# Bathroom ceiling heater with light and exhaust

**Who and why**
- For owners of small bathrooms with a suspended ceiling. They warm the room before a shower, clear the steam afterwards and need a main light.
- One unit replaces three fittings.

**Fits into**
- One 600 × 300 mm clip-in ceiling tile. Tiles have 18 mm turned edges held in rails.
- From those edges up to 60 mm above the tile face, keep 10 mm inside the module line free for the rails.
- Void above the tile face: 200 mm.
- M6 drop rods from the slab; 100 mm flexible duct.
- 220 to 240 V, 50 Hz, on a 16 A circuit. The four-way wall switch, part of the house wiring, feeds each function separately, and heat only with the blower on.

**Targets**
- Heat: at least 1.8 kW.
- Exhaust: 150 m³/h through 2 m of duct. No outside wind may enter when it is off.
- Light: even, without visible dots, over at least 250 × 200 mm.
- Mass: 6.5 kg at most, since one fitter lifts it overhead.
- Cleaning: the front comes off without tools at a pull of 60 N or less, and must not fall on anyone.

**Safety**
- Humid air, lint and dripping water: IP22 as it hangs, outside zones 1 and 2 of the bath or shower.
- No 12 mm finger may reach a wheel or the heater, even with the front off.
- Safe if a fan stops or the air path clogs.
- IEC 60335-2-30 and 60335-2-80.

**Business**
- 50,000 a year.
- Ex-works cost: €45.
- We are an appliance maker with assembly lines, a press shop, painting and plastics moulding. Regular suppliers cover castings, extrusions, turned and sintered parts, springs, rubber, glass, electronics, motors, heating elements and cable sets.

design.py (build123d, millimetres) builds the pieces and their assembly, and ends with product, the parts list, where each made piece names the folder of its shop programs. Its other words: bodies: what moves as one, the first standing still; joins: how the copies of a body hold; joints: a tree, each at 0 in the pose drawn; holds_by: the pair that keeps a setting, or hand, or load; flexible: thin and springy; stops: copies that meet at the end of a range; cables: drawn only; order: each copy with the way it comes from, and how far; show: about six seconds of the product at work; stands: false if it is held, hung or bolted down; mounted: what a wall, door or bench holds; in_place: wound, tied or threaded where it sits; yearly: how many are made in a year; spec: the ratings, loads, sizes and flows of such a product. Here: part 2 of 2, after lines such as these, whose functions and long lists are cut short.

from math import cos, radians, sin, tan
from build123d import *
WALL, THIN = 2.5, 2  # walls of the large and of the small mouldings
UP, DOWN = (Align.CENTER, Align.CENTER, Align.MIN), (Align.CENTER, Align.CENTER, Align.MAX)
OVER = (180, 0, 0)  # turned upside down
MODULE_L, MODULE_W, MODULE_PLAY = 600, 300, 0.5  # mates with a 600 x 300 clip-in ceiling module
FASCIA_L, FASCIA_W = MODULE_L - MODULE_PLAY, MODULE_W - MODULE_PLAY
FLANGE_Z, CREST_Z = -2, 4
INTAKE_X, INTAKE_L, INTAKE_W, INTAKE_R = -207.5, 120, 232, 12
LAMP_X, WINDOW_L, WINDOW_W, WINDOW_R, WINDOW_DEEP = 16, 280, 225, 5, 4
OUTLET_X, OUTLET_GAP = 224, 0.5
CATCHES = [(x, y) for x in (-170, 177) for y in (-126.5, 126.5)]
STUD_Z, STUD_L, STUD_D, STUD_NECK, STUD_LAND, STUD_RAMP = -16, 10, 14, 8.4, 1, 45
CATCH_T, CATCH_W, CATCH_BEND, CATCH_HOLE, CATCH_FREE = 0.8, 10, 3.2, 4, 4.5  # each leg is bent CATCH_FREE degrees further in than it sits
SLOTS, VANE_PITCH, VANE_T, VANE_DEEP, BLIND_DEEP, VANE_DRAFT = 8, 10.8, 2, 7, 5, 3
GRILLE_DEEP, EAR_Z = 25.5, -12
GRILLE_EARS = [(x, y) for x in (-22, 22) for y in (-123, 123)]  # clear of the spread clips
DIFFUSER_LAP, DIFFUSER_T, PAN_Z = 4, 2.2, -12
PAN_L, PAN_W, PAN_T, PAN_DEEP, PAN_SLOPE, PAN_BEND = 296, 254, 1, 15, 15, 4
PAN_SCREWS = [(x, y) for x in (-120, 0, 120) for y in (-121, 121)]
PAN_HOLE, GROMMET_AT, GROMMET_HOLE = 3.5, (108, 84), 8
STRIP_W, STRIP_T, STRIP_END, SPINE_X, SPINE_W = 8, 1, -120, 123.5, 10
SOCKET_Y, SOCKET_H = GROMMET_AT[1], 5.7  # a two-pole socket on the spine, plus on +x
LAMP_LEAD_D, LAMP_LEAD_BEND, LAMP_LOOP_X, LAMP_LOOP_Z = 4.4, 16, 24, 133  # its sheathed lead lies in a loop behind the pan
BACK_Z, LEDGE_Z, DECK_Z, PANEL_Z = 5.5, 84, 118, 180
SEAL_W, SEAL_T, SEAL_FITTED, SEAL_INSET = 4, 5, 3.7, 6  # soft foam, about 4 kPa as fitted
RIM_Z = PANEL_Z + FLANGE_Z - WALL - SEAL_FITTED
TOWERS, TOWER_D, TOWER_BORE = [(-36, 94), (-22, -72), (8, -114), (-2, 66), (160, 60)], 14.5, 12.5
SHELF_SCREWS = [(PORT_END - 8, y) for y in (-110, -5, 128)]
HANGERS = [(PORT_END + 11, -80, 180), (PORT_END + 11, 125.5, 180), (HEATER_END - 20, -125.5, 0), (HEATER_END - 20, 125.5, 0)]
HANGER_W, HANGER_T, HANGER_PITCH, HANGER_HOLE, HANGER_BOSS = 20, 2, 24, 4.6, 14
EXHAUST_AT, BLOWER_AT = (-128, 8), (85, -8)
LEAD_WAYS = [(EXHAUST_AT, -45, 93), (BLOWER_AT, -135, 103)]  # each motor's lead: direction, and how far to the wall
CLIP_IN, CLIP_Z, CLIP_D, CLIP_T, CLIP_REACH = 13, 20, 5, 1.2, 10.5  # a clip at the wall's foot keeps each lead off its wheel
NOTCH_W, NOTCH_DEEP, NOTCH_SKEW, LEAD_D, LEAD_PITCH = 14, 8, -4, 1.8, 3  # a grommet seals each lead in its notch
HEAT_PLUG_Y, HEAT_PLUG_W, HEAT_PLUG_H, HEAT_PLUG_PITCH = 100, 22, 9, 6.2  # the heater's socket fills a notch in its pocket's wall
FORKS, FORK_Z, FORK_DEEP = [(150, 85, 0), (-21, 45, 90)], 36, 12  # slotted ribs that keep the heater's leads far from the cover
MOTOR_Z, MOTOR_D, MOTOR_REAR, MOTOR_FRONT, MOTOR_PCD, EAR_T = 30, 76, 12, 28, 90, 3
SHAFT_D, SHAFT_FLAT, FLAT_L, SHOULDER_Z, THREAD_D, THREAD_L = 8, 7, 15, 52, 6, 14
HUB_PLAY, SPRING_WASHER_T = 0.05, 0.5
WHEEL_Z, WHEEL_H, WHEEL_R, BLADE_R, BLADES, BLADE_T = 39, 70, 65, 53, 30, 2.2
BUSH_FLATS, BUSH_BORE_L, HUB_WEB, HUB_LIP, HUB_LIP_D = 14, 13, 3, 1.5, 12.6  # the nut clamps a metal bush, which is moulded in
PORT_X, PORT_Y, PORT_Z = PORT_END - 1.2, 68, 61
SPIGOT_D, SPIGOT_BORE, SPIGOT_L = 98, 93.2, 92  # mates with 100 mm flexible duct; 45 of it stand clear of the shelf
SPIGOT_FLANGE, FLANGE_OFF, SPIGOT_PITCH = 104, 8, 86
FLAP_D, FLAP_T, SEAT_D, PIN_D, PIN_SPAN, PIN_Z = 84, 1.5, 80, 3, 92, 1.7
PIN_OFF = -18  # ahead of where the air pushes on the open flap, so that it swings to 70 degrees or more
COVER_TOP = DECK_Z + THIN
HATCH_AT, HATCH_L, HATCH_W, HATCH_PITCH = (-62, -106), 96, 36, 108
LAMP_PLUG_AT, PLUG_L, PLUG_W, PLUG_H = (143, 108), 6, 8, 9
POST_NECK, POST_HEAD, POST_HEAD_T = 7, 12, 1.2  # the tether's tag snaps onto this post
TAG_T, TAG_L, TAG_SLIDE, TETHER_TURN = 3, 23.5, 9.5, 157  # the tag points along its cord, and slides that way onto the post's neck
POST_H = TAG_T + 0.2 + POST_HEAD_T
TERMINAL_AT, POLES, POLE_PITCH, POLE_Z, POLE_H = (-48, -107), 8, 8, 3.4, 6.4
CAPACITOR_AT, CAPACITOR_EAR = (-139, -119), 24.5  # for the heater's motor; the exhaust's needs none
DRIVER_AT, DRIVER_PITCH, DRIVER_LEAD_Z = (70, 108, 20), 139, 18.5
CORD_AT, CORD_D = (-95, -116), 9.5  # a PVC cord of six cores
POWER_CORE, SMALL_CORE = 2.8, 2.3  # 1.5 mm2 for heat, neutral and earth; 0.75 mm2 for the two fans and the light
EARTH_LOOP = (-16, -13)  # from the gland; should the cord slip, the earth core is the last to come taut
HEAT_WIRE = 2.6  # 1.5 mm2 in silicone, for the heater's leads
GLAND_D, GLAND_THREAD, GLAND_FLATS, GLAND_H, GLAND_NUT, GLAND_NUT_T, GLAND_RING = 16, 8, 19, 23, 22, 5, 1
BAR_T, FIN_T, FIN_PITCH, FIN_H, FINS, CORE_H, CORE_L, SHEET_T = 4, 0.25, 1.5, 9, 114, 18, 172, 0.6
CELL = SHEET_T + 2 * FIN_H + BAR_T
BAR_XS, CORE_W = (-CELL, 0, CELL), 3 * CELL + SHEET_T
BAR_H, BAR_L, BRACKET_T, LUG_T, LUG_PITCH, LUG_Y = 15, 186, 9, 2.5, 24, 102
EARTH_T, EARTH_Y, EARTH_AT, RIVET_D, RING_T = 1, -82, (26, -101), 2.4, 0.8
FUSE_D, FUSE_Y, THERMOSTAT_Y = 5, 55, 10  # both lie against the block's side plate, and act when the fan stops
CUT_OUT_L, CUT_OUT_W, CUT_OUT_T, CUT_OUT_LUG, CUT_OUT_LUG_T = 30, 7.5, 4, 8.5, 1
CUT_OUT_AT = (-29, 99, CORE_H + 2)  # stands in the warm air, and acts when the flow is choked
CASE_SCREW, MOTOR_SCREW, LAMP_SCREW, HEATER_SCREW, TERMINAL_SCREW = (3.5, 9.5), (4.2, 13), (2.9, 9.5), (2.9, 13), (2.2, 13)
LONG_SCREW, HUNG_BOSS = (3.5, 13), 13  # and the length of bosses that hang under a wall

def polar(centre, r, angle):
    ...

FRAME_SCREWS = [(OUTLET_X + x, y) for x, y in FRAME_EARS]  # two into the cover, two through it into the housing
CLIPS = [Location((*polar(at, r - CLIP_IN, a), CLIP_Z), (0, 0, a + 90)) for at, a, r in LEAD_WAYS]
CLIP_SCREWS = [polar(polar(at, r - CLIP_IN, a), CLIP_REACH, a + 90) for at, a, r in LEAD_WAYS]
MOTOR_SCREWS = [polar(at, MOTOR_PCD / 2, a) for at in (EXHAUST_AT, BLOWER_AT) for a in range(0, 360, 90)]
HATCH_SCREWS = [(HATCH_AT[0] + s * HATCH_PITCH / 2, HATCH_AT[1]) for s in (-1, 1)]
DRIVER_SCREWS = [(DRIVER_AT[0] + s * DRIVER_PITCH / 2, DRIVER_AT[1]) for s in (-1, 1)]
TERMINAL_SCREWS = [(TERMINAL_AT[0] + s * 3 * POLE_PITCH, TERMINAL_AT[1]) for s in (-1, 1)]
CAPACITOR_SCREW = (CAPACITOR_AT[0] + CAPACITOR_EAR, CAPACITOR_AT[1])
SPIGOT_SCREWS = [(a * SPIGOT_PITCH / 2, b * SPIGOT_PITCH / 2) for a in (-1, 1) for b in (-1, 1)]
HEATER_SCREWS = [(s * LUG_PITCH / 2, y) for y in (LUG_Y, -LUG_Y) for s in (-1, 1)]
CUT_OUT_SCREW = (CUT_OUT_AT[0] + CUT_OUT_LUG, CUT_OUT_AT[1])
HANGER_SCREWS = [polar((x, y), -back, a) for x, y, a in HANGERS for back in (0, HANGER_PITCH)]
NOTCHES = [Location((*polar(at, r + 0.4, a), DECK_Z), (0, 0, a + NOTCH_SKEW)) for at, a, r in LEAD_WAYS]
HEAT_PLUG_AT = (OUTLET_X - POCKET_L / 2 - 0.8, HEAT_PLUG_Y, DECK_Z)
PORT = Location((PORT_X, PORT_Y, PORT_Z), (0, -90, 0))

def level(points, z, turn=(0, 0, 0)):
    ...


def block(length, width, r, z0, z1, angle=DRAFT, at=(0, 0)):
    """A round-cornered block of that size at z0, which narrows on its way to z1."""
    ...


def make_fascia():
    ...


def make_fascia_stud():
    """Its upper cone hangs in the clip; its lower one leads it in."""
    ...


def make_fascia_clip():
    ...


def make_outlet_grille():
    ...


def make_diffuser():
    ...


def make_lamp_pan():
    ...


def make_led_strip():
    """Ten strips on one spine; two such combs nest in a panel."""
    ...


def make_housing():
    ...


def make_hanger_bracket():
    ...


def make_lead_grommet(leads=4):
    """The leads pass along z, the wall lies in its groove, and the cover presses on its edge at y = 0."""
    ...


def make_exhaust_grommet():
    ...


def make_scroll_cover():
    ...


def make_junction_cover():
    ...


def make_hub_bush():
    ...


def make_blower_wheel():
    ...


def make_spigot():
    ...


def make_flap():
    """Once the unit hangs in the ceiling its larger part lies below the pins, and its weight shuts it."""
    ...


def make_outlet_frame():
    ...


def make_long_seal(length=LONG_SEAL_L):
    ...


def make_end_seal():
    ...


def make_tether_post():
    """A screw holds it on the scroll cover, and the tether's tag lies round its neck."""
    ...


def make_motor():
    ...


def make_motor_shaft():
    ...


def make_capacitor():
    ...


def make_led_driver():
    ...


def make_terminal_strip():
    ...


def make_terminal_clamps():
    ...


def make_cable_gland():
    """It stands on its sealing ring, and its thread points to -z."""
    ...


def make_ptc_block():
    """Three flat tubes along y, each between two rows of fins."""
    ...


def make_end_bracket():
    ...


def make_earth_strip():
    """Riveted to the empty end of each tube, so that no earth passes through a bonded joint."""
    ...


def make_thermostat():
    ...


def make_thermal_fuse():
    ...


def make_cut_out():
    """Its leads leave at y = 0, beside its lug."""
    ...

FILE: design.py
def make_heater_socket():
    """The wall lies between its two flanges, and its top is level with the wall's."""
    with BuildPart() as socket:
        with Locations((-4, 0)):
            Box(20, HEAT_PLUG_W, HEAT_PLUG_H, align=DOWN)
        with GridLocations(3, 1, 2, 1):
            Box(1.2, HEAT_PLUG_W + 3, HEAT_PLUG_H + 1.5, align=DOWN)
        with Locations((1, 0, -1)):
            Box(10, HEAT_PLUG_W - 2, HEAT_PLUG_H - 2, align=DOWN, mode=Mode.SUBTRACT)
    return socket.part


def make_heater_plug():
    with BuildPart() as plug:
        with Locations((1, 0, -1)):
            Box(10, HEAT_PLUG_W - 2.2, HEAT_PLUG_H - 2.1, align=DOWN)
        with Locations((11, 0)):
            Box(10, HEAT_PLUG_W, HEAT_PLUG_H, align=DOWN)
    return plug.part


def make_ring_terminal():
    with BuildPart() as terminal:
        with BuildSketch():
            Circle(4.25)
            Rectangle(8, 3.4, align=(Align.MIN, Align.CENTER))
            Circle(2.15, mode=Mode.SUBTRACT)
        extrude(amount=RING_T)
        with BuildSketch(Plane.YZ.offset(7)):
            with Locations((0, 2)):
                Circle(2)
                Circle(1.2, mode=Mode.SUBTRACT)
        extrude(amount=4.8)
    return terminal.part


def make_grommet():
    with BuildPart() as grommet:
        Cylinder(6, 1.8, align=UP)
        with Locations((0, 0, -PAN_T)):
            Cylinder(GROMMET_HOLE / 2, PAN_T, align=UP)
            Cylinder(6, 1.8, align=DOWN)
        Hole(2.5)
    return grommet.part


def make_lead_clip():
    with BuildPart() as clip:
        with BuildSketch(Plane.XZ):
            Rectangle(CLIP_REACH + 5, 2 * CLIP_T, align=Align.MIN)
            with Locations((0, CLIP_T + CLIP_D / 2)):
                Circle(CLIP_D / 2 + CLIP_T)
                Circle(CLIP_D / 2, mode=Mode.SUBTRACT)
        extrude(amount=5, both=True)
        with Locations((CLIP_REACH, 0)):
            Hole(2.2)
    return clip.part


def make_tether_tag():
    """A keyhole: the post's head passes its wide end, and the neck snaps through the throat into the narrow one."""
    seat, wide = (0.1, 0), (TAG_SLIDE, 0)
    with BuildPart() as tag:
        with BuildSketch():
            with Locations(seat):
                Circle(POST_NECK / 2 + 2.3)
            with Locations(wide):
                Circle(POST_HEAD / 2 + 2.4)
            with Locations(seat):
                Circle(POST_NECK / 2 + 0.1, mode=Mode.SUBTRACT)
            with Locations(wide):
                Circle(POST_HEAD / 2 + 0.4, mode=Mode.SUBTRACT)
            Rectangle(wide[0], POST_NECK - 0.6, align=(Align.MIN, Align.CENTER), mode=Mode.SUBTRACT)
        extrude(amount=TAG_T)
        with Locations((TAG_L - 3.5, 0, 2)):  # holds the cord's end
            Box(7, 6, 4)
        with Locations((TAG_L, 0, 2)):
            Cylinder(1.2, 10, rotation=(0, 90, 0), mode=Mode.SUBTRACT)
    return tag.part

def make_cable_tie():
    with BuildPart() as tie:
        with Locations((0, 0, 4.7 / 2)):
            Cylinder(3.2, 2.5)
            with Locations((-4, 0)):
                Box(3.6, 5, 4.7)
                with Locations((-0.5, 0)):  # the head's slot
                    Box(2.6, 2.6, 3.1, mode=Mode.SUBTRACT)
        Hole(2.2)
    return tie.part


def make_lamp_socket():
    with BuildPart() as socket:
        Box(PLUG_L + 3, PLUG_W + 3, 1.5, align=UP)
        Box(PLUG_L, PLUG_W, 12, align=DOWN)
        add(block(PLUG_L + 1.4, PLUG_W, 0, -THIN - 0.1, -THIN - 4, 10))  # barbs that snap under the panel
        with Locations((0, 0, 1.5)):
            Box(PLUG_L - 1.8, PLUG_W - 1.8, 7, align=DOWN, mode=Mode.SUBTRACT)
            with Locations((0, 0, -3.9)):  # window for the plug's latch
                Box(PLUG_L + 2, 3.4, 1.7, align=DOWN, mode=Mode.SUBTRACT)
    return socket.part


def make_lamp_plug():
    with BuildPart() as plug:
        with Locations((0, 0, 1.5)):
            Box(PLUG_L, PLUG_W, PLUG_H - 1.5, align=UP)
            Box(PLUG_L - 2, PLUG_W - 2, 6.5, align=DOWN)
        add(block(PLUG_L - 1, 3, 0, -2.5, -4, 20))  # latch
    return plug.part


def make_screw(d, length, point=True):
    head, high = (1.9 * d, 0.83 * d) if point else (2 * d, 0.775 * d)
    with BuildPart() as screw:
        with BuildSketch(Plane.XZ):
            tip = [(0.1 * d, -length), (d / 2, 0.8 * d - length)] if point else [(d / 2, -length)]
            Polygon((0, -length), *tip, (d / 2, 0), (head / 2, 0), (head / 2, 0.55 * high), (head / 3, high), (0, high), align=None)
        revolve(axis=Axis.Z)
        with Locations(*[Location((0, 0, high), (0, 0, a)) for a in (0, 90)]):
            Box(d, d / 5, high, mode=Mode.SUBTRACT)
    return screw.part


def make_nut(d, flats, high, collar=0):
    with BuildPart() as nut:
        with BuildSketch():
            RegularPolygon(flats / 2, 6, major_radius=False)
        extrude(amount=high)
        Cylinder(0.47 * flats, high + collar, align=UP)
        Hole(d / 2)
    return nut.part


def make_ring(bore, outside, high, align=UP):
    with BuildPart() as ring:
        Cylinder(outside / 2, high, align=align)
        Hole(bore / 2)
    return ring.part


# Wiring: the house's wall switch feeds four live cores, the heat core only after the blower core
SPARE, EXHAUST, BLOWER_AUX, BLOWER, EARTH, NEUTRAL, LIGHT, HEAT = range(POLES)
COLOURS = ["grey", "black", "grey", "orange", "green and yellow", "blue", "brown", "red"]


def wire(colour, d, *points):
    """Straight runs from point to point, with rounded corners."""
    points, through = [Vector(p) for p in points], []
    for k, (a, b) in enumerate(zip(points, points[1:])):
        way, cut = (b - a).normalized(), min(2.5 * d, 0.4 * (b - a).length)
        for p in (a + way * cut * (k > 0), b - way * cut * (k < len(points) - 2)):
            through.append(["frame", [round(v, 2) for v in p], [round(v, 3) for v in way]])
    return {"d": d, "finish": colour + (" silicone" if d == HEAT_WIRE else " plastic"), "through": through}


def to_pole(pole, d, *points, side=1):
    """A wire that ends in a pole of the terminal strip: the cord's side is -1, the loads' side 1."""
    x, y, z = TERMINAL_AT[0] + (pole - (POLES - 1) / 2) * POLE_PITCH, TERMINAL_AT[1], LEDGE_Z + POLE_Z
    return wire(COLOURS[pole], d, *points, (x, y + 16 * side, points[-1][2]), (x, y + 16 * side, z), (x, y + 4 * side, z))


def cord_wires():
    x, y, top = *CORD_AT, LEDGE_Z + 10
    cord = wire("white", CORD_D, (-146, -262, CORD_D / 2), (-116, -190, CORD_D / 2), (x, y, 25), (x, y, top))
    wires = [cord]
    for k, pole in enumerate((EXHAUST, BLOWER, EARTH, NEUTRAL, LIGHT, HEAT)):
        d, z = POWER_CORE if pole in (EARTH, NEUTRAL, HEAT) else SMALL_CORE, top + 5 + POWER_CORE * k
        loop = [(x + EARTH_LOOP[0], y + EARTH_LOOP[1], z)] if pole == EARTH else []
        wires.append(to_pole(pole, d, (x, y, top - 1), (x, y, z), *loop, side=-1))
    return wires


def fan_wires():
    wires = []
    for (at, a, r), notch, poles in zip(LEAD_WAYS, NOTCHES, ((EXHAUST,), (BLOWER_AUX, BLOWER))):
        for k, pole in enumerate((*poles, EARTH, NEUTRAL), 2 - len(poles)):  # under the wheel, through the clip, up the scroll's wall and out through the grommet
            abreast = 2 * k - 3
            bunched, low = polar((0, CLIP_Z + CLIP_T + CLIP_D / 2), 1.3, 135 + 90 * k)
            run = [(MOTOR_D / 2 + 3, abreast, MOTOR_Z - 4), (MOTOR_D / 2 + 12, abreast, MOTOR_Z - 4), (r - 2 * CLIP_IN, bunched, low), (r - 4, bunched, low),
                   (r - 4, abreast, WHEEL_Z)]
            out = [(notch * Pos(along, (k - 1.5) * LEAD_PITCH, z)).position for along, z in ((-6, -NOTCH_DEEP / 2), (7, -NOTCH_DEEP / 2), (10, 2 * k - 16))]
            wires.append(to_pole(pole, LEAD_D, *[(*polar(polar(at, along, a), aside, a + 90), z) for along, aside, z in run], *map(tuple, out)))
    cx, cy = CAPACITOR_AT
    for dx, pole in ((-9, BLOWER_AUX), (9, BLOWER)):
        wires.append(to_pole(pole, LEAD_D, (cx + dx, cy + 11.5, LEDGE_Z + 6.5), (cx + dx, cy + 26, LEDGE_Z + 6.5), (cx + dx + 8, cy + 28, LEDGE_Z + 11 + 2 * pole)))
    return wires


def between_scrolls(low, high):
    return [(-21, 85, low), (-21, -35, low), (-21, -45, high), (-38, -68, high)]


def heater_wires():
    def lead(pole, *points):
        return wire(COLOURS[pole], HEAT_WIRE, *[(OUTLET_X + x, y, COVER_TOP + z) for x, y, z in points])

    (x, y, z), wires, loops = HEAT_PLUG_AT, [], {}
    for k, pole in enumerate((HEAT, EARTH, NEUTRAL)):
        pin_y, pin_z, low = y + (k - 1) * HEAT_PLUG_PITCH, z - HEAT_PLUG_H / 2, FORK_Z - FORK_DEEP + (k + 0.5) * HEAT_WIRE
        run = [(x - 14, pin_y, pin_z), (x - 21, pin_y, pin_z), (x - 21, FORKS[0][1], low), *between_scrolls(low, LEDGE_Z + 20 + 3 * k)]
        wires.append(to_pole(pole, HEAT_WIRE, *run))
        # slack in the cool air under the block, so that the frame can be lifted and unplugged
        loops[pole] = [(x - OUTLET_X + dx, pin_y, pin_z - COVER_TOP + dz) for dx, dz in ((16, 0), (23, 0), (28, -45), (40, -45))]
    side, end, (cx, cy, cz) = -CORE_W / 2, CORE_L / 2 + BRACKET_T, CUT_OUT_AT
    fuse_x, fuse_z, cz, stud_z = side - FUSE_D / 2, CORE_H - 5, cz + CUT_OUT_T / 2, -EARTH_T - 2
    return wires + [
        lead(HEAT, *loops[HEAT], (-21, 111, -10), (-21, 111, cz - 8), (cx + 1.5, 108, cz), (cx + 1.5, cy, cz)),
        lead(HEAT, (cx - 1.5, cy, cz), (cx - 1.5, cy + 7, cz), (side - 4, cy + 7, fuse_z), (side - 4, FUSE_Y + 22, fuse_z), (fuse_x, FUSE_Y + 13, fuse_z)),
        lead(HEAT, (fuse_x, FUSE_Y - 13, fuse_z), (side - 2, THERMOSTAT_Y + 16, CORE_H / 2 + 2), (side - 2, THERMOSTAT_Y + 10, CORE_H / 2 + 2)),
        lead(HEAT, (side - 2, THERMOSTAT_Y + 10, CORE_H / 2 - 2), (side - 4, THERMOSTAT_Y + 20, 5), (side - 4, end + 6, 5), (-CELL, end + 6, 5), (-CELL, end - BRACKET_T, 5)),
        lead(NEUTRAL, *loops[NEUTRAL], (0, end + 11, 5), (0, end - BRACKET_T, 5)),
        lead(EARTH, *loops[EARTH], (4 - side, end, -10), (4 - side, 0, -10), (EARTH_AT[0], EARTH_Y + 12, stud_z - 3), (EARTH_AT[0], EARTH_AT[1] + 10, stud_z)),
    ]


def sheathed(*arcs, end=()):
    """A two-core lead in its sheath: arcs, each in so many steps, with straight runs between them."""
    run = [(arc @ (k / steps), arc % (k / steps)) for arc, steps in arcs for k in range(steps + 1)] + list(end)
    return {"d": LAMP_LEAD_D, "finish": "white plastic", "through": [["frame", [round(v, 2) for v in p], [round(v, 3) for v in way]] for p, way in run]}


def driver_lead():
    """It lies in an S over the driver, so that the scroll cover can be wired and lifted out with the lamp's socket in it."""
    (x, y, z), px, top = DRIVER_AT, LAMP_PLUG_AT[0], COVER_TOP - 12
    z += DRIVER_LEAD_Z
    r = (top - z) / 5
    out = Edge.make_tangent_arc((x + 65, y, z), (1, 0, 0), (x + 65, y, z + 2 * r))
    back = Edge.make_tangent_arc((x, y, z + 2 * r), (-1, 0, 0), (x, y, top - r))
    rise = Edge.make_tangent_arc((px - r, y, top - r), (1, 0, 0), (px, y, top))
    return sheathed((out, 6), (back, 6), (rise, 3))


def lamp_lead(end):
    """It arches out of its plug, turns back and rises through the grommet; long enough that the tether takes the front's weight first."""
    (px, py), (gx, gy, _), r, plug_z = LAMP_PLUG_AT, end, LAMP_LEAD_BEND, COVER_TOP + PLUG_H
    arch = Edge.make_tangent_arc((px, py, plug_z), (0, 0, 1), (px - r, py, plug_z + r))
    loop = Edge.make_tangent_arc((LAMP_LOOP_X, gy + 2 * r, plug_z + r), (-1, 0, 0), (LAMP_LOOP_X, gy, LAMP_LOOP_Z))
    rise = Edge.make_tangent_arc((gx - r, gy, LAMP_LOOP_Z), (1, 0, 0), (gx, gy, LAMP_LOOP_Z + r))
    return sheathed((arch, 3), (loop, 6), (rise, 3), end=[(end, (0, 0, 1))])

def lamp_wires():
    (x, y, z), floor = DRIVER_AT, PANEL_Z + PAN_Z - PAN_DEEP
    z, top, gx, gy = z + DRIVER_LEAD_Z, floor + STRIP_T + SOCKET_H, LAMP_X + GROMMET_AT[0], GROMMET_AT[1]
    live, neutral = [[(x - 65, y + s, z), (x - 85, y + s, z), (x - 90, y + s, 94 + 1.5 * s), *between_scrolls(94 + 1.5 * s, 94 + 1.5 * s)] for s in (1, -1)]
    round_end = [(TERMINAL_AT[0] + dx, TERMINAL_AT[1] + dy, LEDGE_Z + 8) for dx, dy in ((37, 15), (37, -22), (14, -22))]
    wires = [to_pole(LIGHT, 2, *live), to_pole(NEUTRAL, 2, *neutral, *round_end, side=-1)]  # heater and motors fill the neutral pole's other side
    wires += [driver_lead(), lamp_lead((gx, gy, top + 1))]
    for colour, s in (("red", 1), ("black", -1)):
        socket = (LAMP_X + SPINE_X + s, SOCKET_Y)
        wires.append(wire(colour, 1.6, (gx, gy + s, top), (gx, gy + s, top + 3), (*socket, top + 3), (*socket, top)))
    return wires


def tether():
    """Catches the front once it is pulled out of its clips."""
    (ax, ay), (px, py), low, high = TOWERS[-1], PAN_SCREWS[-1], COVER_TOP + 2, PANEL_Z + PAN_Z - PAN_T - 2
    return wire("white", 2, (*polar((ax, ay), TAG_L - 2.5, TETHER_TURN), low), (70, 98, low + 2), (60, py, low + 20), (LAMP_X + px - 25, py, high), (LAMP_X + px - 10, py, high))


def copies(name, count):
    return [f"{name}-{k + 1}" for k in range(count)]


def put(names, way=(0, 0, 1), travel=170):
    return {"put": [names] if isinstance(names, str) else names, "from": list(way), "travel": travel}


def made(name, material, finish, **more):
    return {name: {"folder": name.lower().replace(" ", "_"), "material": material, "finish": finish, **more}}


def screws(size, *names):
    return {name: {"bought": "TAPPING {}x{}".format(*size)} for name in names}


BELOW, OUTWARD, SIDEWAYS = (0, 0, -1), (-1, 0, 0), (1, 0, 0)
MOTOR = "capacitor-run mains fan motor 230 V 16 W, 1300 rpm anticlockwise, flat pattern d 76 x 40, shaft 8 mm with M6 end, with thermal protector"
EXHAUST_MOTOR = "brushless mains fan motor with built-in electronics 230 V 16 W, holds 1600 rpm anticlockwise, flat pattern d 76 x 40, shaft 8 mm with M6 end, protected against stalling and heat"
TERMINAL = "screw terminal strip, 8 poles at 8 mm, 2.5 mm2, 450 V, 24 A"
CONNECTOR = "snap-in wire connector with latching plug, 2 poles, 3 A"
HEATER = "insulated finned PTC air heater 230 V 2100 W, 3 rows, 214 x 68 x 18, black, with end brackets, riveted earth strip, leads, and thermostat 160 C and thermal fuse 192 C on its side plate"
HEATER_PARTS = ["PTC block-1", "End bracket-1", "End bracket-2", "Earth strip-1", "Thermostat-1", "Thermal fuse-1"]
HEATER_CONNECTOR = "panel wire connector with latching plug, 3 poles at 6.2 mm, 250 V 16 A"
GLAND = "sealed nylon gland with strain relief, M16 x 1.5 thread, tightened on a round cord of 9.5"
TETHER = "nylon safety cord 2 x 170, with a crimped M4 eye and a moulded acetal keyhole tag"

if __name__ == "__main__":
    panel, lamp, heater = Pos(0, 0, PANEL_Z), Pos(LAMP_X, 0, PANEL_Z + PAN_Z), Pos(OUTLET_X, 0, COVER_TOP)
    motors = [Location((*at, MOTOR_Z), (0, 0, a)) for at, a, _ in LEAD_WAYS]
    wheels = [p * Pos(0, 0, WHEEL_Z - MOTOR_Z) for p in motors]
    stud = heater * Location((*EARTH_AT, -EARTH_T), OVER) * Rot(0, 0, -90)  # the face under the earth ring
    gland = Location((*CORD_AT, LEDGE_Z - WALL), OVER)
    ends = [Location((*TOWERS[-1], COVER_TOP), (0, 0, TETHER_TURN)), lamp * Location((*PAN_SCREWS[-1], -PAN_T), (0, 180, 0))]  # the tether's: its post, and its eye under a screw's head
    motor, shaft, wheel, bush, capacitor = make_motor(), make_motor_shaft(), make_blower_wheel(), make_hub_bush(), make_capacitor()
    hanger, fascia_stud, fascia_clip, bracket = make_hanger_bracket(), make_fascia_stud(), make_fascia_clip(), make_end_bracket()
    long_seal, end_seal, lead_grommet, ring_terminal = make_long_seal(), make_end_seal(), make_lead_grommet(), make_ring_terminal()
    case_screw, long_screw, motor_screw = make_screw(*CASE_SCREW), make_screw(*LONG_SCREW), make_screw(*MOTOR_SCREW)
    lamp_screw, heater_screw, terminal_screw = make_screw(*LAMP_SCREW), make_screw(*HEATER_SCREW), make_screw(*TERMINAL_SCREW)
    spring_washer, lead_clip = make_ring(4.3, 9, SPRING_WASHER_T), make_lead_clip()
    washer, lock_nut = make_ring(6.4, 12, 1.6), make_nut(6, 10, 5.2, 1.8)
    assembly = Compound(children=[
        Pos(0, 0, 0) * make_housing(),  # Housing-1
        *[Location((x, y, BACK_Z - HANGER_T), (0, 0, a)) * hanger for x, y, a in HANGERS],  # Hanger bracket
        *[p * motor_screw for p in level(HANGER_SCREWS, BACK_Z - HANGER_T, OVER)],  # Hanger screw
        motors[0] * motor,  # Exhaust motor-1
        motors[1] * motor,  # Motor-1
        motors[0] * shaft,  # Exhaust shaft-1
        motors[1] * shaft,  # Motor shaft-1
        *[p * spring_washer for p in level(MOTOR_SCREWS, MOTOR_Z + EAR_T)],  # Motor washer
        *[p * motor_screw for p in level(MOTOR_SCREWS, MOTOR_Z + EAR_T + SPRING_WASHER_T)],  # Motor screw
        *[p * lead_clip for p in CLIPS],  # Lead clip
        *[p * motor_screw for p in level(CLIP_SCREWS, CLIP_Z + 2 * CLIP_T)],  # Clip screw
        NOTCHES[0] * Location(Plane.YZ) * make_exhaust_grommet(),  # Exhaust grommet-1
        NOTCHES[1] * Location(Plane.YZ) * lead_grommet,  # Lead grommet-1
        *[p * wheel for p in wheels],  # Blower wheel
        *[p * bush for p in wheels],  # Hub bush
        *[p * Pos(0, 0, SHOULDER_Z + HUB_WEB) * washer for p in motors],  # Wheel washer
        *[p * Pos(0, 0, SHOULDER_Z + HUB_WEB + 1.6) * lock_nut for p in motors],  # Wheel nut
        Pos(*CAPACITOR_AT, LEDGE_Z) * capacitor,  # Capacitor-1
        Pos(*CAPACITOR_SCREW, LEDGE_Z + WALL) * case_screw,  # Capacitor screw-1
        Pos(DRIVER_AT) * make_led_driver(),  # LED driver-1
        *[p * long_screw for p in level(DRIVER_SCREWS, DRIVER_AT[2] + 3)],  # Driver screw
        Pos(*TERMINAL_AT, LEDGE_Z) * make_terminal_strip(),  # Terminal strip-1
        Pos(*TERMINAL_AT, LEDGE_Z) * make_terminal_clamps(),  # Terminal clamps-1
        *[p * terminal_screw for p in level(TERMINAL_SCREWS, LEDGE_Z + POLE_H)],  # Strip screw
        gland * make_cable_gland(),  # Cable gland-1
        gland * make_ring(GLAND_D + 0.2, GLAND_FLATS, GLAND_RING),  # Gland ring-1
        Pos(*CORD_AT, LEDGE_Z) * make_nut(GLAND_D, GLAND_NUT, GLAND_NUT_T),  # Gland nut-1
        Pos(HEAT_PLUG_AT) * make_heater_socket(),  # Heater socket-1
        Pos(HEAT_PLUG_AT) * make_heater_plug(),  # Heater plug-1
        PORT * make_spigot(),  # Spigot-1
        PORT * Pos(0, 0, PIN_Z) * make_flap(),  # Flap-1
        *[PORT * p * case_screw for p in level(SPIGOT_SCREWS, FLANGE_OFF + WALL)],  # Spigot screw
        Pos(0, 0, DECK_Z) * make_scroll_cover(),  # Scroll cover-1
        ends[0] * make_tether_tag(),  # Tether tag-1
        ends[0] * make_tether_post(),  # Tether post-1
        ends[0] * Pos(0, 0, POST_H) * long_screw,  # Tether screw-1
        ends[1] * ring_terminal,  # Tether eye-1
        *[p * case_screw for p in level(TOWERS[:-1] + SHELF_SCREWS, COVER_TOP)],  # Cover screw
        *[p * fascia_clip for p in level(CATCHES, COVER_TOP)],  # Fascia clip
        *[p * long_screw for p in level(CATCHES, COVER_TOP + CATCH_T)],  # Catch screw
        Pos(*LAMP_PLUG_AT, COVER_TOP) * make_lamp_socket(),  # Lamp socket-1
        Pos(*LAMP_PLUG_AT, COVER_TOP) * make_lamp_plug(),  # Lamp plug-1
        Pos(*HATCH_AT, COVER_TOP) * make_junction_cover(),  # Junction cover-1
        *[p * case_screw for p in level(HATCH_SCREWS, COVER_TOP + THIN)],  # Junction screw
        Pos(OUTLET_X, 0, COVER_TOP) * make_outlet_frame(),  # Outlet frame-1
        *[p * long_screw for p in level(FRAME_SCREWS, COVER_TOP + WALL)],  # Frame screw

        heater * make_ptc_block(),  # PTC block-1
        *[heater * Rot(0, 0, a) * bracket for a in (0, 180)],  # End bracket
        heater * make_earth_strip(),  # Earth strip-1
        heater * Pos(-CORE_W / 2, THERMOSTAT_Y, CORE_H / 2) * make_thermostat(),  # Thermostat-1
        heater * Pos(-(CORE_W + FUSE_D) / 2, FUSE_Y, CORE_H - 5) * make_thermal_fuse(),  # Thermal fuse-1
        heater * Pos(CUT_OUT_AT) * make_cut_out(),  # Cut-out-1
        heater * Location((*CUT_OUT_SCREW, CUT_OUT_AT[2]), OVER) * lamp_screw,  # Cut-out screw-1
        heater * Pos(EARTH_AT) * make_screw(4, 8, point=False),  # Earth screw-1
        stud * ring_terminal,  # Earth terminal-1
        stud * Pos(0, 0, RING_T) * spring_washer,  # Earth washer-1
        stud * Pos(0, 0, RING_T + SPRING_WASHER_T) * make_nut(4, 7, 3.2),  # Earth nut-1
        *[heater * p * heater_screw for p in level(HEATER_SCREWS, CORE_H - LUG_T, OVER)],  # Heater screw
        *[Pos(0, s * (MODULE_W / 2 - SEAL_INSET), RIM_Z + SEAL_FITTED) * long_seal for s in (-1, 1)],  # Long seal
        *[Pos(s * (MODULE_L / 2 - SEAL_INSET), 0, RIM_Z + SEAL_FITTED) * Rot(0, 0, 90) * end_seal for s in (-1, 1)],  # End seal
        panel * make_fascia(),  # Fascia-1
        *[panel * p * fascia_stud for p in level(CATCHES, STUD_Z)],  # Fascia stud
        *[panel * p * lamp_screw for p in level(CATCHES, STUD_Z - WALL, OVER)],  # Stud screw
        panel * Pos(OUTLET_X, 0) * make_outlet_grille(),  # Outlet grille-1
        *[panel * Pos(OUTLET_X, 0) * p * lamp_screw for p in level(GRILLE_EARS, EAR_Z, OVER)],  # Grille screw
        panel * Pos(LAMP_X, 0, -WINDOW_DEEP) * make_diffuser(),  # Diffuser-1
        lamp * make_lamp_pan(),  # Lamp pan-1
        lamp * Pos(0, 0, -PAN_DEEP) * make_led_strip(),  # LED strip-1
        lamp * Pos(*GROMMET_AT, -PAN_DEEP) * make_grommet(),  # Grommet-1
        lamp * Pos(*GROMMET_AT, 1.8 - PAN_DEEP) * make_cable_tie(),  # Cable tie-1
        *[p * lamp_screw for p in [lamp * p for p in level(PAN_SCREWS[:-1], -PAN_T, OVER)] + [ends[1] * Pos(0, 0, RING_T)]],  # Pan screw
    ])

product = {
    "name": "Ceiling bathroom heater with light and exhaust",
    "yearly": 50000,
    "pieces": {
        **made("Fascia", "ABS V0", "white plastic"),
        **made("Outlet grille", "PBT-GF30 V0", "#e9e8d8 plastic"),
        **made("Diffuser", "PC", "opal white plastic"),
        **made("Lamp pan", "aluminium 3003-H14", "white paint"),
        **made("LED strip", "FR4", "white"),
        **made("Housing", "PP V0", "dark grey plastic"),
        **made("Scroll cover", "PP V0", "dark grey plastic"),
        **made("Junction cover", "PP V0", "dark grey plastic"),
        **made("Blower wheel", "PP V0", "light grey plastic"),
        **made("Spigot", "PP", "dark grey plastic"),
        **made("Flap", "PP", "light grey plastic"),
        **made("Outlet frame", "PPS-GF40", "#a3a39c plastic"),
        **made("Hub bush", "sintered stainless steel", "stainless steel"),
        **made("Hanger bracket", "galvanised steel DX51D", "zinc steel"),
        **made("Fascia stud", "acetal (POM)", "white plastic"),
        **made("Fascia clip", "stainless spring steel 301", "stainless steel", flexible=True),
        **made("Tether post", "stainless steel", "stainless steel"),
        **made("Lead grommet", "rubber EPDM", "black rubber"),
        **made("Exhaust grommet", "rubber EPDM", "black rubber"),
        **made("Long seal", "foam", "black foam"),
        **made("End seal", "foam", "black foam"),
        "Motor": {"bought": MOTOR, "material": "steel shells with copper", "finish": "zinc steel", "grams": 750},
        "Motor shaft": {"bought": MOTOR, "material": "steel", "finish": "steel", "grams": 28, "threads": [{"male": True, "d": THREAD_D, "pitch": 1, "from": [0, 0, SHOULDER_Z], "to": [0, 0, SHOULDER_Z + THREAD_L]}]},
        "Exhaust motor": {"bought": EXHAUST_MOTOR, "material": "steel shells with copper", "finish": "zinc steel", "grams": 750},
        "Exhaust shaft": {"bought": EXHAUST_MOTOR, "material": "steel", "finish": "steel", "grams": 28, "threads": [{"male": True, "d": THREAD_D, "pitch": 1, "from": [0, 0, SHOULDER_Z], "to": [0, 0, SHOULDER_Z + THREAD_L]}]},
        "Capacitor": {"bought": "film motor capacitor 1.2 uF 450 V with screw ear, 37 x 23 x 13", "material": "abs filled with film and resin", "finish": "black plastic", "grams": 16},
        "LED driver": {"bought": "isolated (SELV) constant current LED driver 600 mA, 30 to 40 V, 24 W, 148 x 40 x 30, with a sheathed two-core output lead", "material": "white plastic, potted", "finish": "white plastic", "grams": 260},
        "Terminal strip": {"bought": TERMINAL, "material": "pa6", "finish": "white plastic", "grams": 7},
        "Terminal clamps": {"bought": TERMINAL, "material": "brass", "finish": "brass", "grams": 11},
        "Cable gland": {"bought": GLAND, "material": "pa6", "finish": "light grey plastic", "grams": 6, "threads": [{"male": True, "d": GLAND_D, "pitch": 1.5, "from": [0, 0, GLAND_RING], "to": [0, 0, GLAND_RING - GLAND_THREAD]}]},
        "Gland ring": {"bought": GLAND, "material": "rubber", "finish": "black rubber", "grams": 0.2},
        "Gland nut": {"bought": GLAND, "material": "pa6", "finish": "light grey plastic", "grams": 1.3, "threads": [{"male": False, "d": GLAND_D, "pitch": 1.5, "from": [0, 0, 0], "to": [0, 0, GLAND_NUT_T]}]},
        "PTC block": {"bought": HEATER, "material": "aluminium round insulated ceramic", "finish": "black", "grams": 300},
        "End bracket": {"bought": HEATER, "material": "PPS-GF40", "finish": "black plastic", "grams": 12},
        "Earth strip": {"bought": HEATER, "material": "steel, nickel-plated", "finish": "nickel", "grams": 6},
        "Thermostat": {"bought": HEATER, "material": "ceramic", "finish": "white plastic", "grams": 3},
        "Thermal fuse": {"bought": HEATER, "material": "glass-fibre sleeve", "finish": "white plastic", "grams": 2},
        "Cut-out": {"bought": "flat bimetal cut-out, 85 C, opens when hot, 250 V 16 A, in an insulating case with screw lug and leads", "material": "PPS-GF40", "finish": "black plastic", "grams": 3},
        "Heater socket": {"bought": HEATER_CONNECTOR, "material": "pa66", "finish": "black plastic", "grams": 4},
        "Heater plug": {"bought": HEATER_CONNECTOR, "material": "pa66", "finish": "black plastic", "grams": 4},
        "Tether eye": {"bought": TETHER, "material": "stainless steel", "finish": "stainless steel", "grams": 0.6},
        "Tether tag": {"bought": TETHER, "material": "acetal (POM)", "finish": "white plastic", "grams": 0.7},
        "Earth terminal": {"bought": "crimp ring terminal M4, bare, 1.5-2.5 mm2", "material": "copper, tinned", "finish": "tin", "grams": 0.7},
        "Lamp socket": {"bought": CONNECTOR, "material": "pa6", "finish": "white plastic", "grams": 1},
        "Lamp plug": {"bought": CONNECTOR, "material": "pa6", "finish": "white plastic", "grams": 1},
        "Grommet": {"bought": "rubber grommet for an 8 mm hole, 8 x 5, 1 mm panel", "material": "rubber", "finish": "black rubber", "grams": 0.5, "flexible": True},
        "Cable tie": {"bought": "nylon tie, 2.5 wide, drawn tight on a 4.4 mm bundle", "material": "pa66", "finish": "natural white nylon", "grams": 0.3, "flexible": True},
        "Lead clip": {"bought": "nylon P-clip 5 mm, 10 wide, M4, black", "material": "pa6", "finish": "black plastic", "grams": 0.6, "flexible": True},
        "Motor washer": {"bought": "DIN137 M4"},
        "Wheel washer": {"bought": "ISO7089 M6"},
        "Wheel nut": {"bought": "ISO7040 M6"},
        "Earth screw": {"bought": "ISO7045 M4x8"},
        "Earth washer": {"bought": "DIN137 M4"},
        "Earth nut": {"bought": "ISO4032 M4"},
        **screws(CASE_SCREW, "Capacitor screw", "Spigot screw", "Cover screw", "Junction screw"),
        **screws(LONG_SCREW, "Driver screw", "Frame screw", "Catch screw", "Tether screw"),
        **screws(LAMP_SCREW, "Grille screw", "Pan screw", "Stud screw", "Cut-out screw"),
        **screws(MOTOR_SCREW, "Motor screw", "Clip screw", "Hanger screw"),
        **screws(HEATER_SCREW, "Heater screw"),
        **screws(TERMINAL_SCREW, "Strip screw"),
    },
    "bodies": {
        "frame": ["Housing-1"],
        **{body: [axle, *[f"{name}-{k}" for name in ("Blower wheel", "Hub bush", "Wheel washer", "Wheel nut")]] for body, axle, k in (("exhaust wheel", "Exhaust shaft-1", 1), ("heater wheel", "Motor shaft-1", 2))},
        "flap": ["Flap-1"],
    },
    "joins": [
        *[[stud, clip, "snap"] for stud, clip in zip(copies("Fascia stud", 4), copies("Fascia clip", 4))],
        ["Lamp socket-1", "Scroll cover-1", "snap"],
        ["Lamp plug-1", "Lamp socket-1", "snap"],
        ["Tether tag-1", "Tether post-1", "snap"],
        *[[wheel, bush, "overmould"] for wheel, bush in zip(copies("Blower wheel", 2), copies("Hub bush", 2))],
        *[[name, "Fascia-1", "glue"] for name in copies("Long seal", 2) + copies("End seal", 2)],  # self-adhesive
        ["LED strip-1", "Lamp pan-1", "glue"],  # heat-conducting silicone
    ],
    "joints": [
        {"name": "exhaust fan", "type": "hinge", "on": "frame", "moves": "exhaust wheel", "at": [*EXHAUST_AT, MOTOR_Z], "axis": [0, 0, 1]},
        {"name": "heater fan", "type": "hinge", "on": "frame", "moves": "heater wheel", "at": [*BLOWER_AT, MOTOR_Z], "axis": [0, 0, 1]},
        {"name": "flap", "type": "hinge", "on": "frame", "moves": "flap", "at": [PORT_X - PIN_Z, PORT_Y, PORT_Z + PIN_OFF], "axis": [0, -1, 0], "range": [0, 90], "holds_by": "load"},
    ],
    "stops": [{"joint": "flap", "at": 0, "between": ["Flap-1", "Housing-1"]}, {"joint": "flap", "at": 90, "between": ["Flap-1", "Spigot-1"]}],
    "cables": cord_wires() + fan_wires() + heater_wires() + lamp_wires() + [tether()],

    "order": [
        {"put": ["Housing-1"]},
        put(copies("Hanger bracket", 4), BELOW, 20),
        put(copies("Hanger screw", 8), BELOW, 20),
        put(["Cable gland-1", "Gland ring-1"], BELOW, 100),
        put("Gland nut-1"),
        put(["Exhaust motor-1", "Exhaust shaft-1"]),
        put(["Motor-1", "Motor shaft-1"]),
        *[put(copies(name, 8)) for name in ("Motor washer", "Motor screw")],
        *[put(copies(name, 2)) for name in ("Lead clip", "Clip screw")],
        put(["Exhaust grommet-1", "Lead grommet-1"]),
        *[{"group": f"wheel {k}", "steps": [{"put": [f"Hub bush-{k}"]}, put(f"Blower wheel-{k}", travel=80)]} for k in (1, 2)],  # in the mould
        *[put(f"@wheel {k}") for k in (1, 2)],
        *[put(copies(name, 2)) for name in ("Wheel washer", "Wheel nut")],
        put("Capacitor-1"),
        put("Capacitor screw-1"),
        put("LED driver-1"),
        put(copies("Driver screw", 2)),
        put(["Terminal strip-1", "Terminal clamps-1"]),
        put(copies("Strip screw", 2)),
        put(["Heater socket-1", "Heater plug-1"]),  # the plug is on the heater's leads, and goes in just before the frame
        {"group": "exhaust", "steps": [{"put": ["Spigot-1"]}, put("Flap-1", SIDEWAYS, 20)]},
        put("@exhaust", OUTWARD, 70),
        put(copies("Spigot screw", 4), OUTWARD, 70),
        {"group": "deck", "steps": [{"put": ["Scroll cover-1"]}, put(["Lamp socket-1", "Lamp plug-1"], travel=60)]},  # the plug is on the lamp's lead, and goes in just before the front
        put("@deck", travel=90),  # all mains leads are already fast in their grommets, forks and socket
        put("Tether post-1", travel=70),
        put("Tether screw-1", travel=70),
        put("Tether tag-1", (*polar((0, 0), -1, TETHER_TURN), 0), TAG_SLIDE),  # the tag is on the front's tether, and snaps onto its post just before the front goes in
        put(copies("Cover screw", 7), travel=70),
        *[put(copies(name, 4), travel=70) for name in ("Fascia clip", "Catch screw")],
        {"group": "core", "steps": [
            {"put": HEATER_PARTS},
            put("Earth screw-1", travel=30),
            *[put(name, BELOW, 20) for name in ("Earth terminal-1", "Earth washer-1", "Earth nut-1")]]},
        {"group": "heater", "steps": [{"put": ["Outlet frame-1"]}, *[put(name, BELOW, 50) for name in ("Cut-out-1", "Cut-out screw-1", "@core", copies("Heater screw", 4))]]},
        put("@heater", travel=70),
        put(copies("Frame screw", 4), travel=70),
        put("Junction cover-1", travel=70),
        put(copies("Junction screw", 2), travel=70),
        {"group": "lamp", "steps": [{"put": ["Lamp pan-1"]}, put("Grommet-1", travel=30), put("LED strip-1", travel=30), {"put": ["Cable tie-1"], "in_place": "tied"}]},
        {"group": "front", "steps": [{"put": ["Fascia-1"]}, *[put(name, BELOW, 40) for name in (
            "Diffuser-1", "@lamp", "Tether eye-1", copies("Pan screw", 6), "Outlet grille-1", copies("Grille screw", 4),
            copies("Fascia stud", 4), copies("Stud screw", 4), copies("Long seal", 2), copies("End seal", 2))]]},
        put("@front", travel=50),
    ],
    "show": [
        {"light": True, "seconds": 1},
        {"move": {"heater fan": 1440}, "seconds": 2, "steady": True},
        {"move": {"exhaust fan": 1440, "flap": 75}, "seconds": 2, "steady": True},
        {"move": {"flap": 0}, "seconds": 1},
    ],
    "stands": False,
    "mounted": copies("Hanger bracket", 4),  # in use it hangs from four rods, fascia down
    "spec": {
        "size": [round(FASCIA_L / 2 - PORT_X + SPIGOT_L), FASCIA_W, PANEL_Z + CREST_Z],
        "grams": 5400,
        "volts": 230,
        "watts": 2210,
        "ip": 22,  # as it hangs in the ceiling, outside zones 1 and 2 of the bath or shower
        "hot": {"PTC block-1": 200},
        "loads": [{"on": name, "newtons": 3 * weight, "way": [0, 0, 1]} for name, weight in (("Fascia-1", 11), ("Exhaust motor-1", 9), ("Motor-1", 9), ("Outlet frame-1", 6))],  # three times what hangs on each
        "flows": [
            {"of": "air", "in": [INTAKE_X, 0, PANEL_Z - 15], "out": [PORT_X - SPIGOT_L + 5, PORT_Y, PORT_Z + 20], "open": {"flap": 90}, "shut": {"flap": 0}},
            {"of": "air", "in": [INTAKE_X, 0, PANEL_Z - 15], "out": [OUTLET_X + VANE_PITCH / 2, 0, PANEL_Z - 10]},
        ],
    },
}
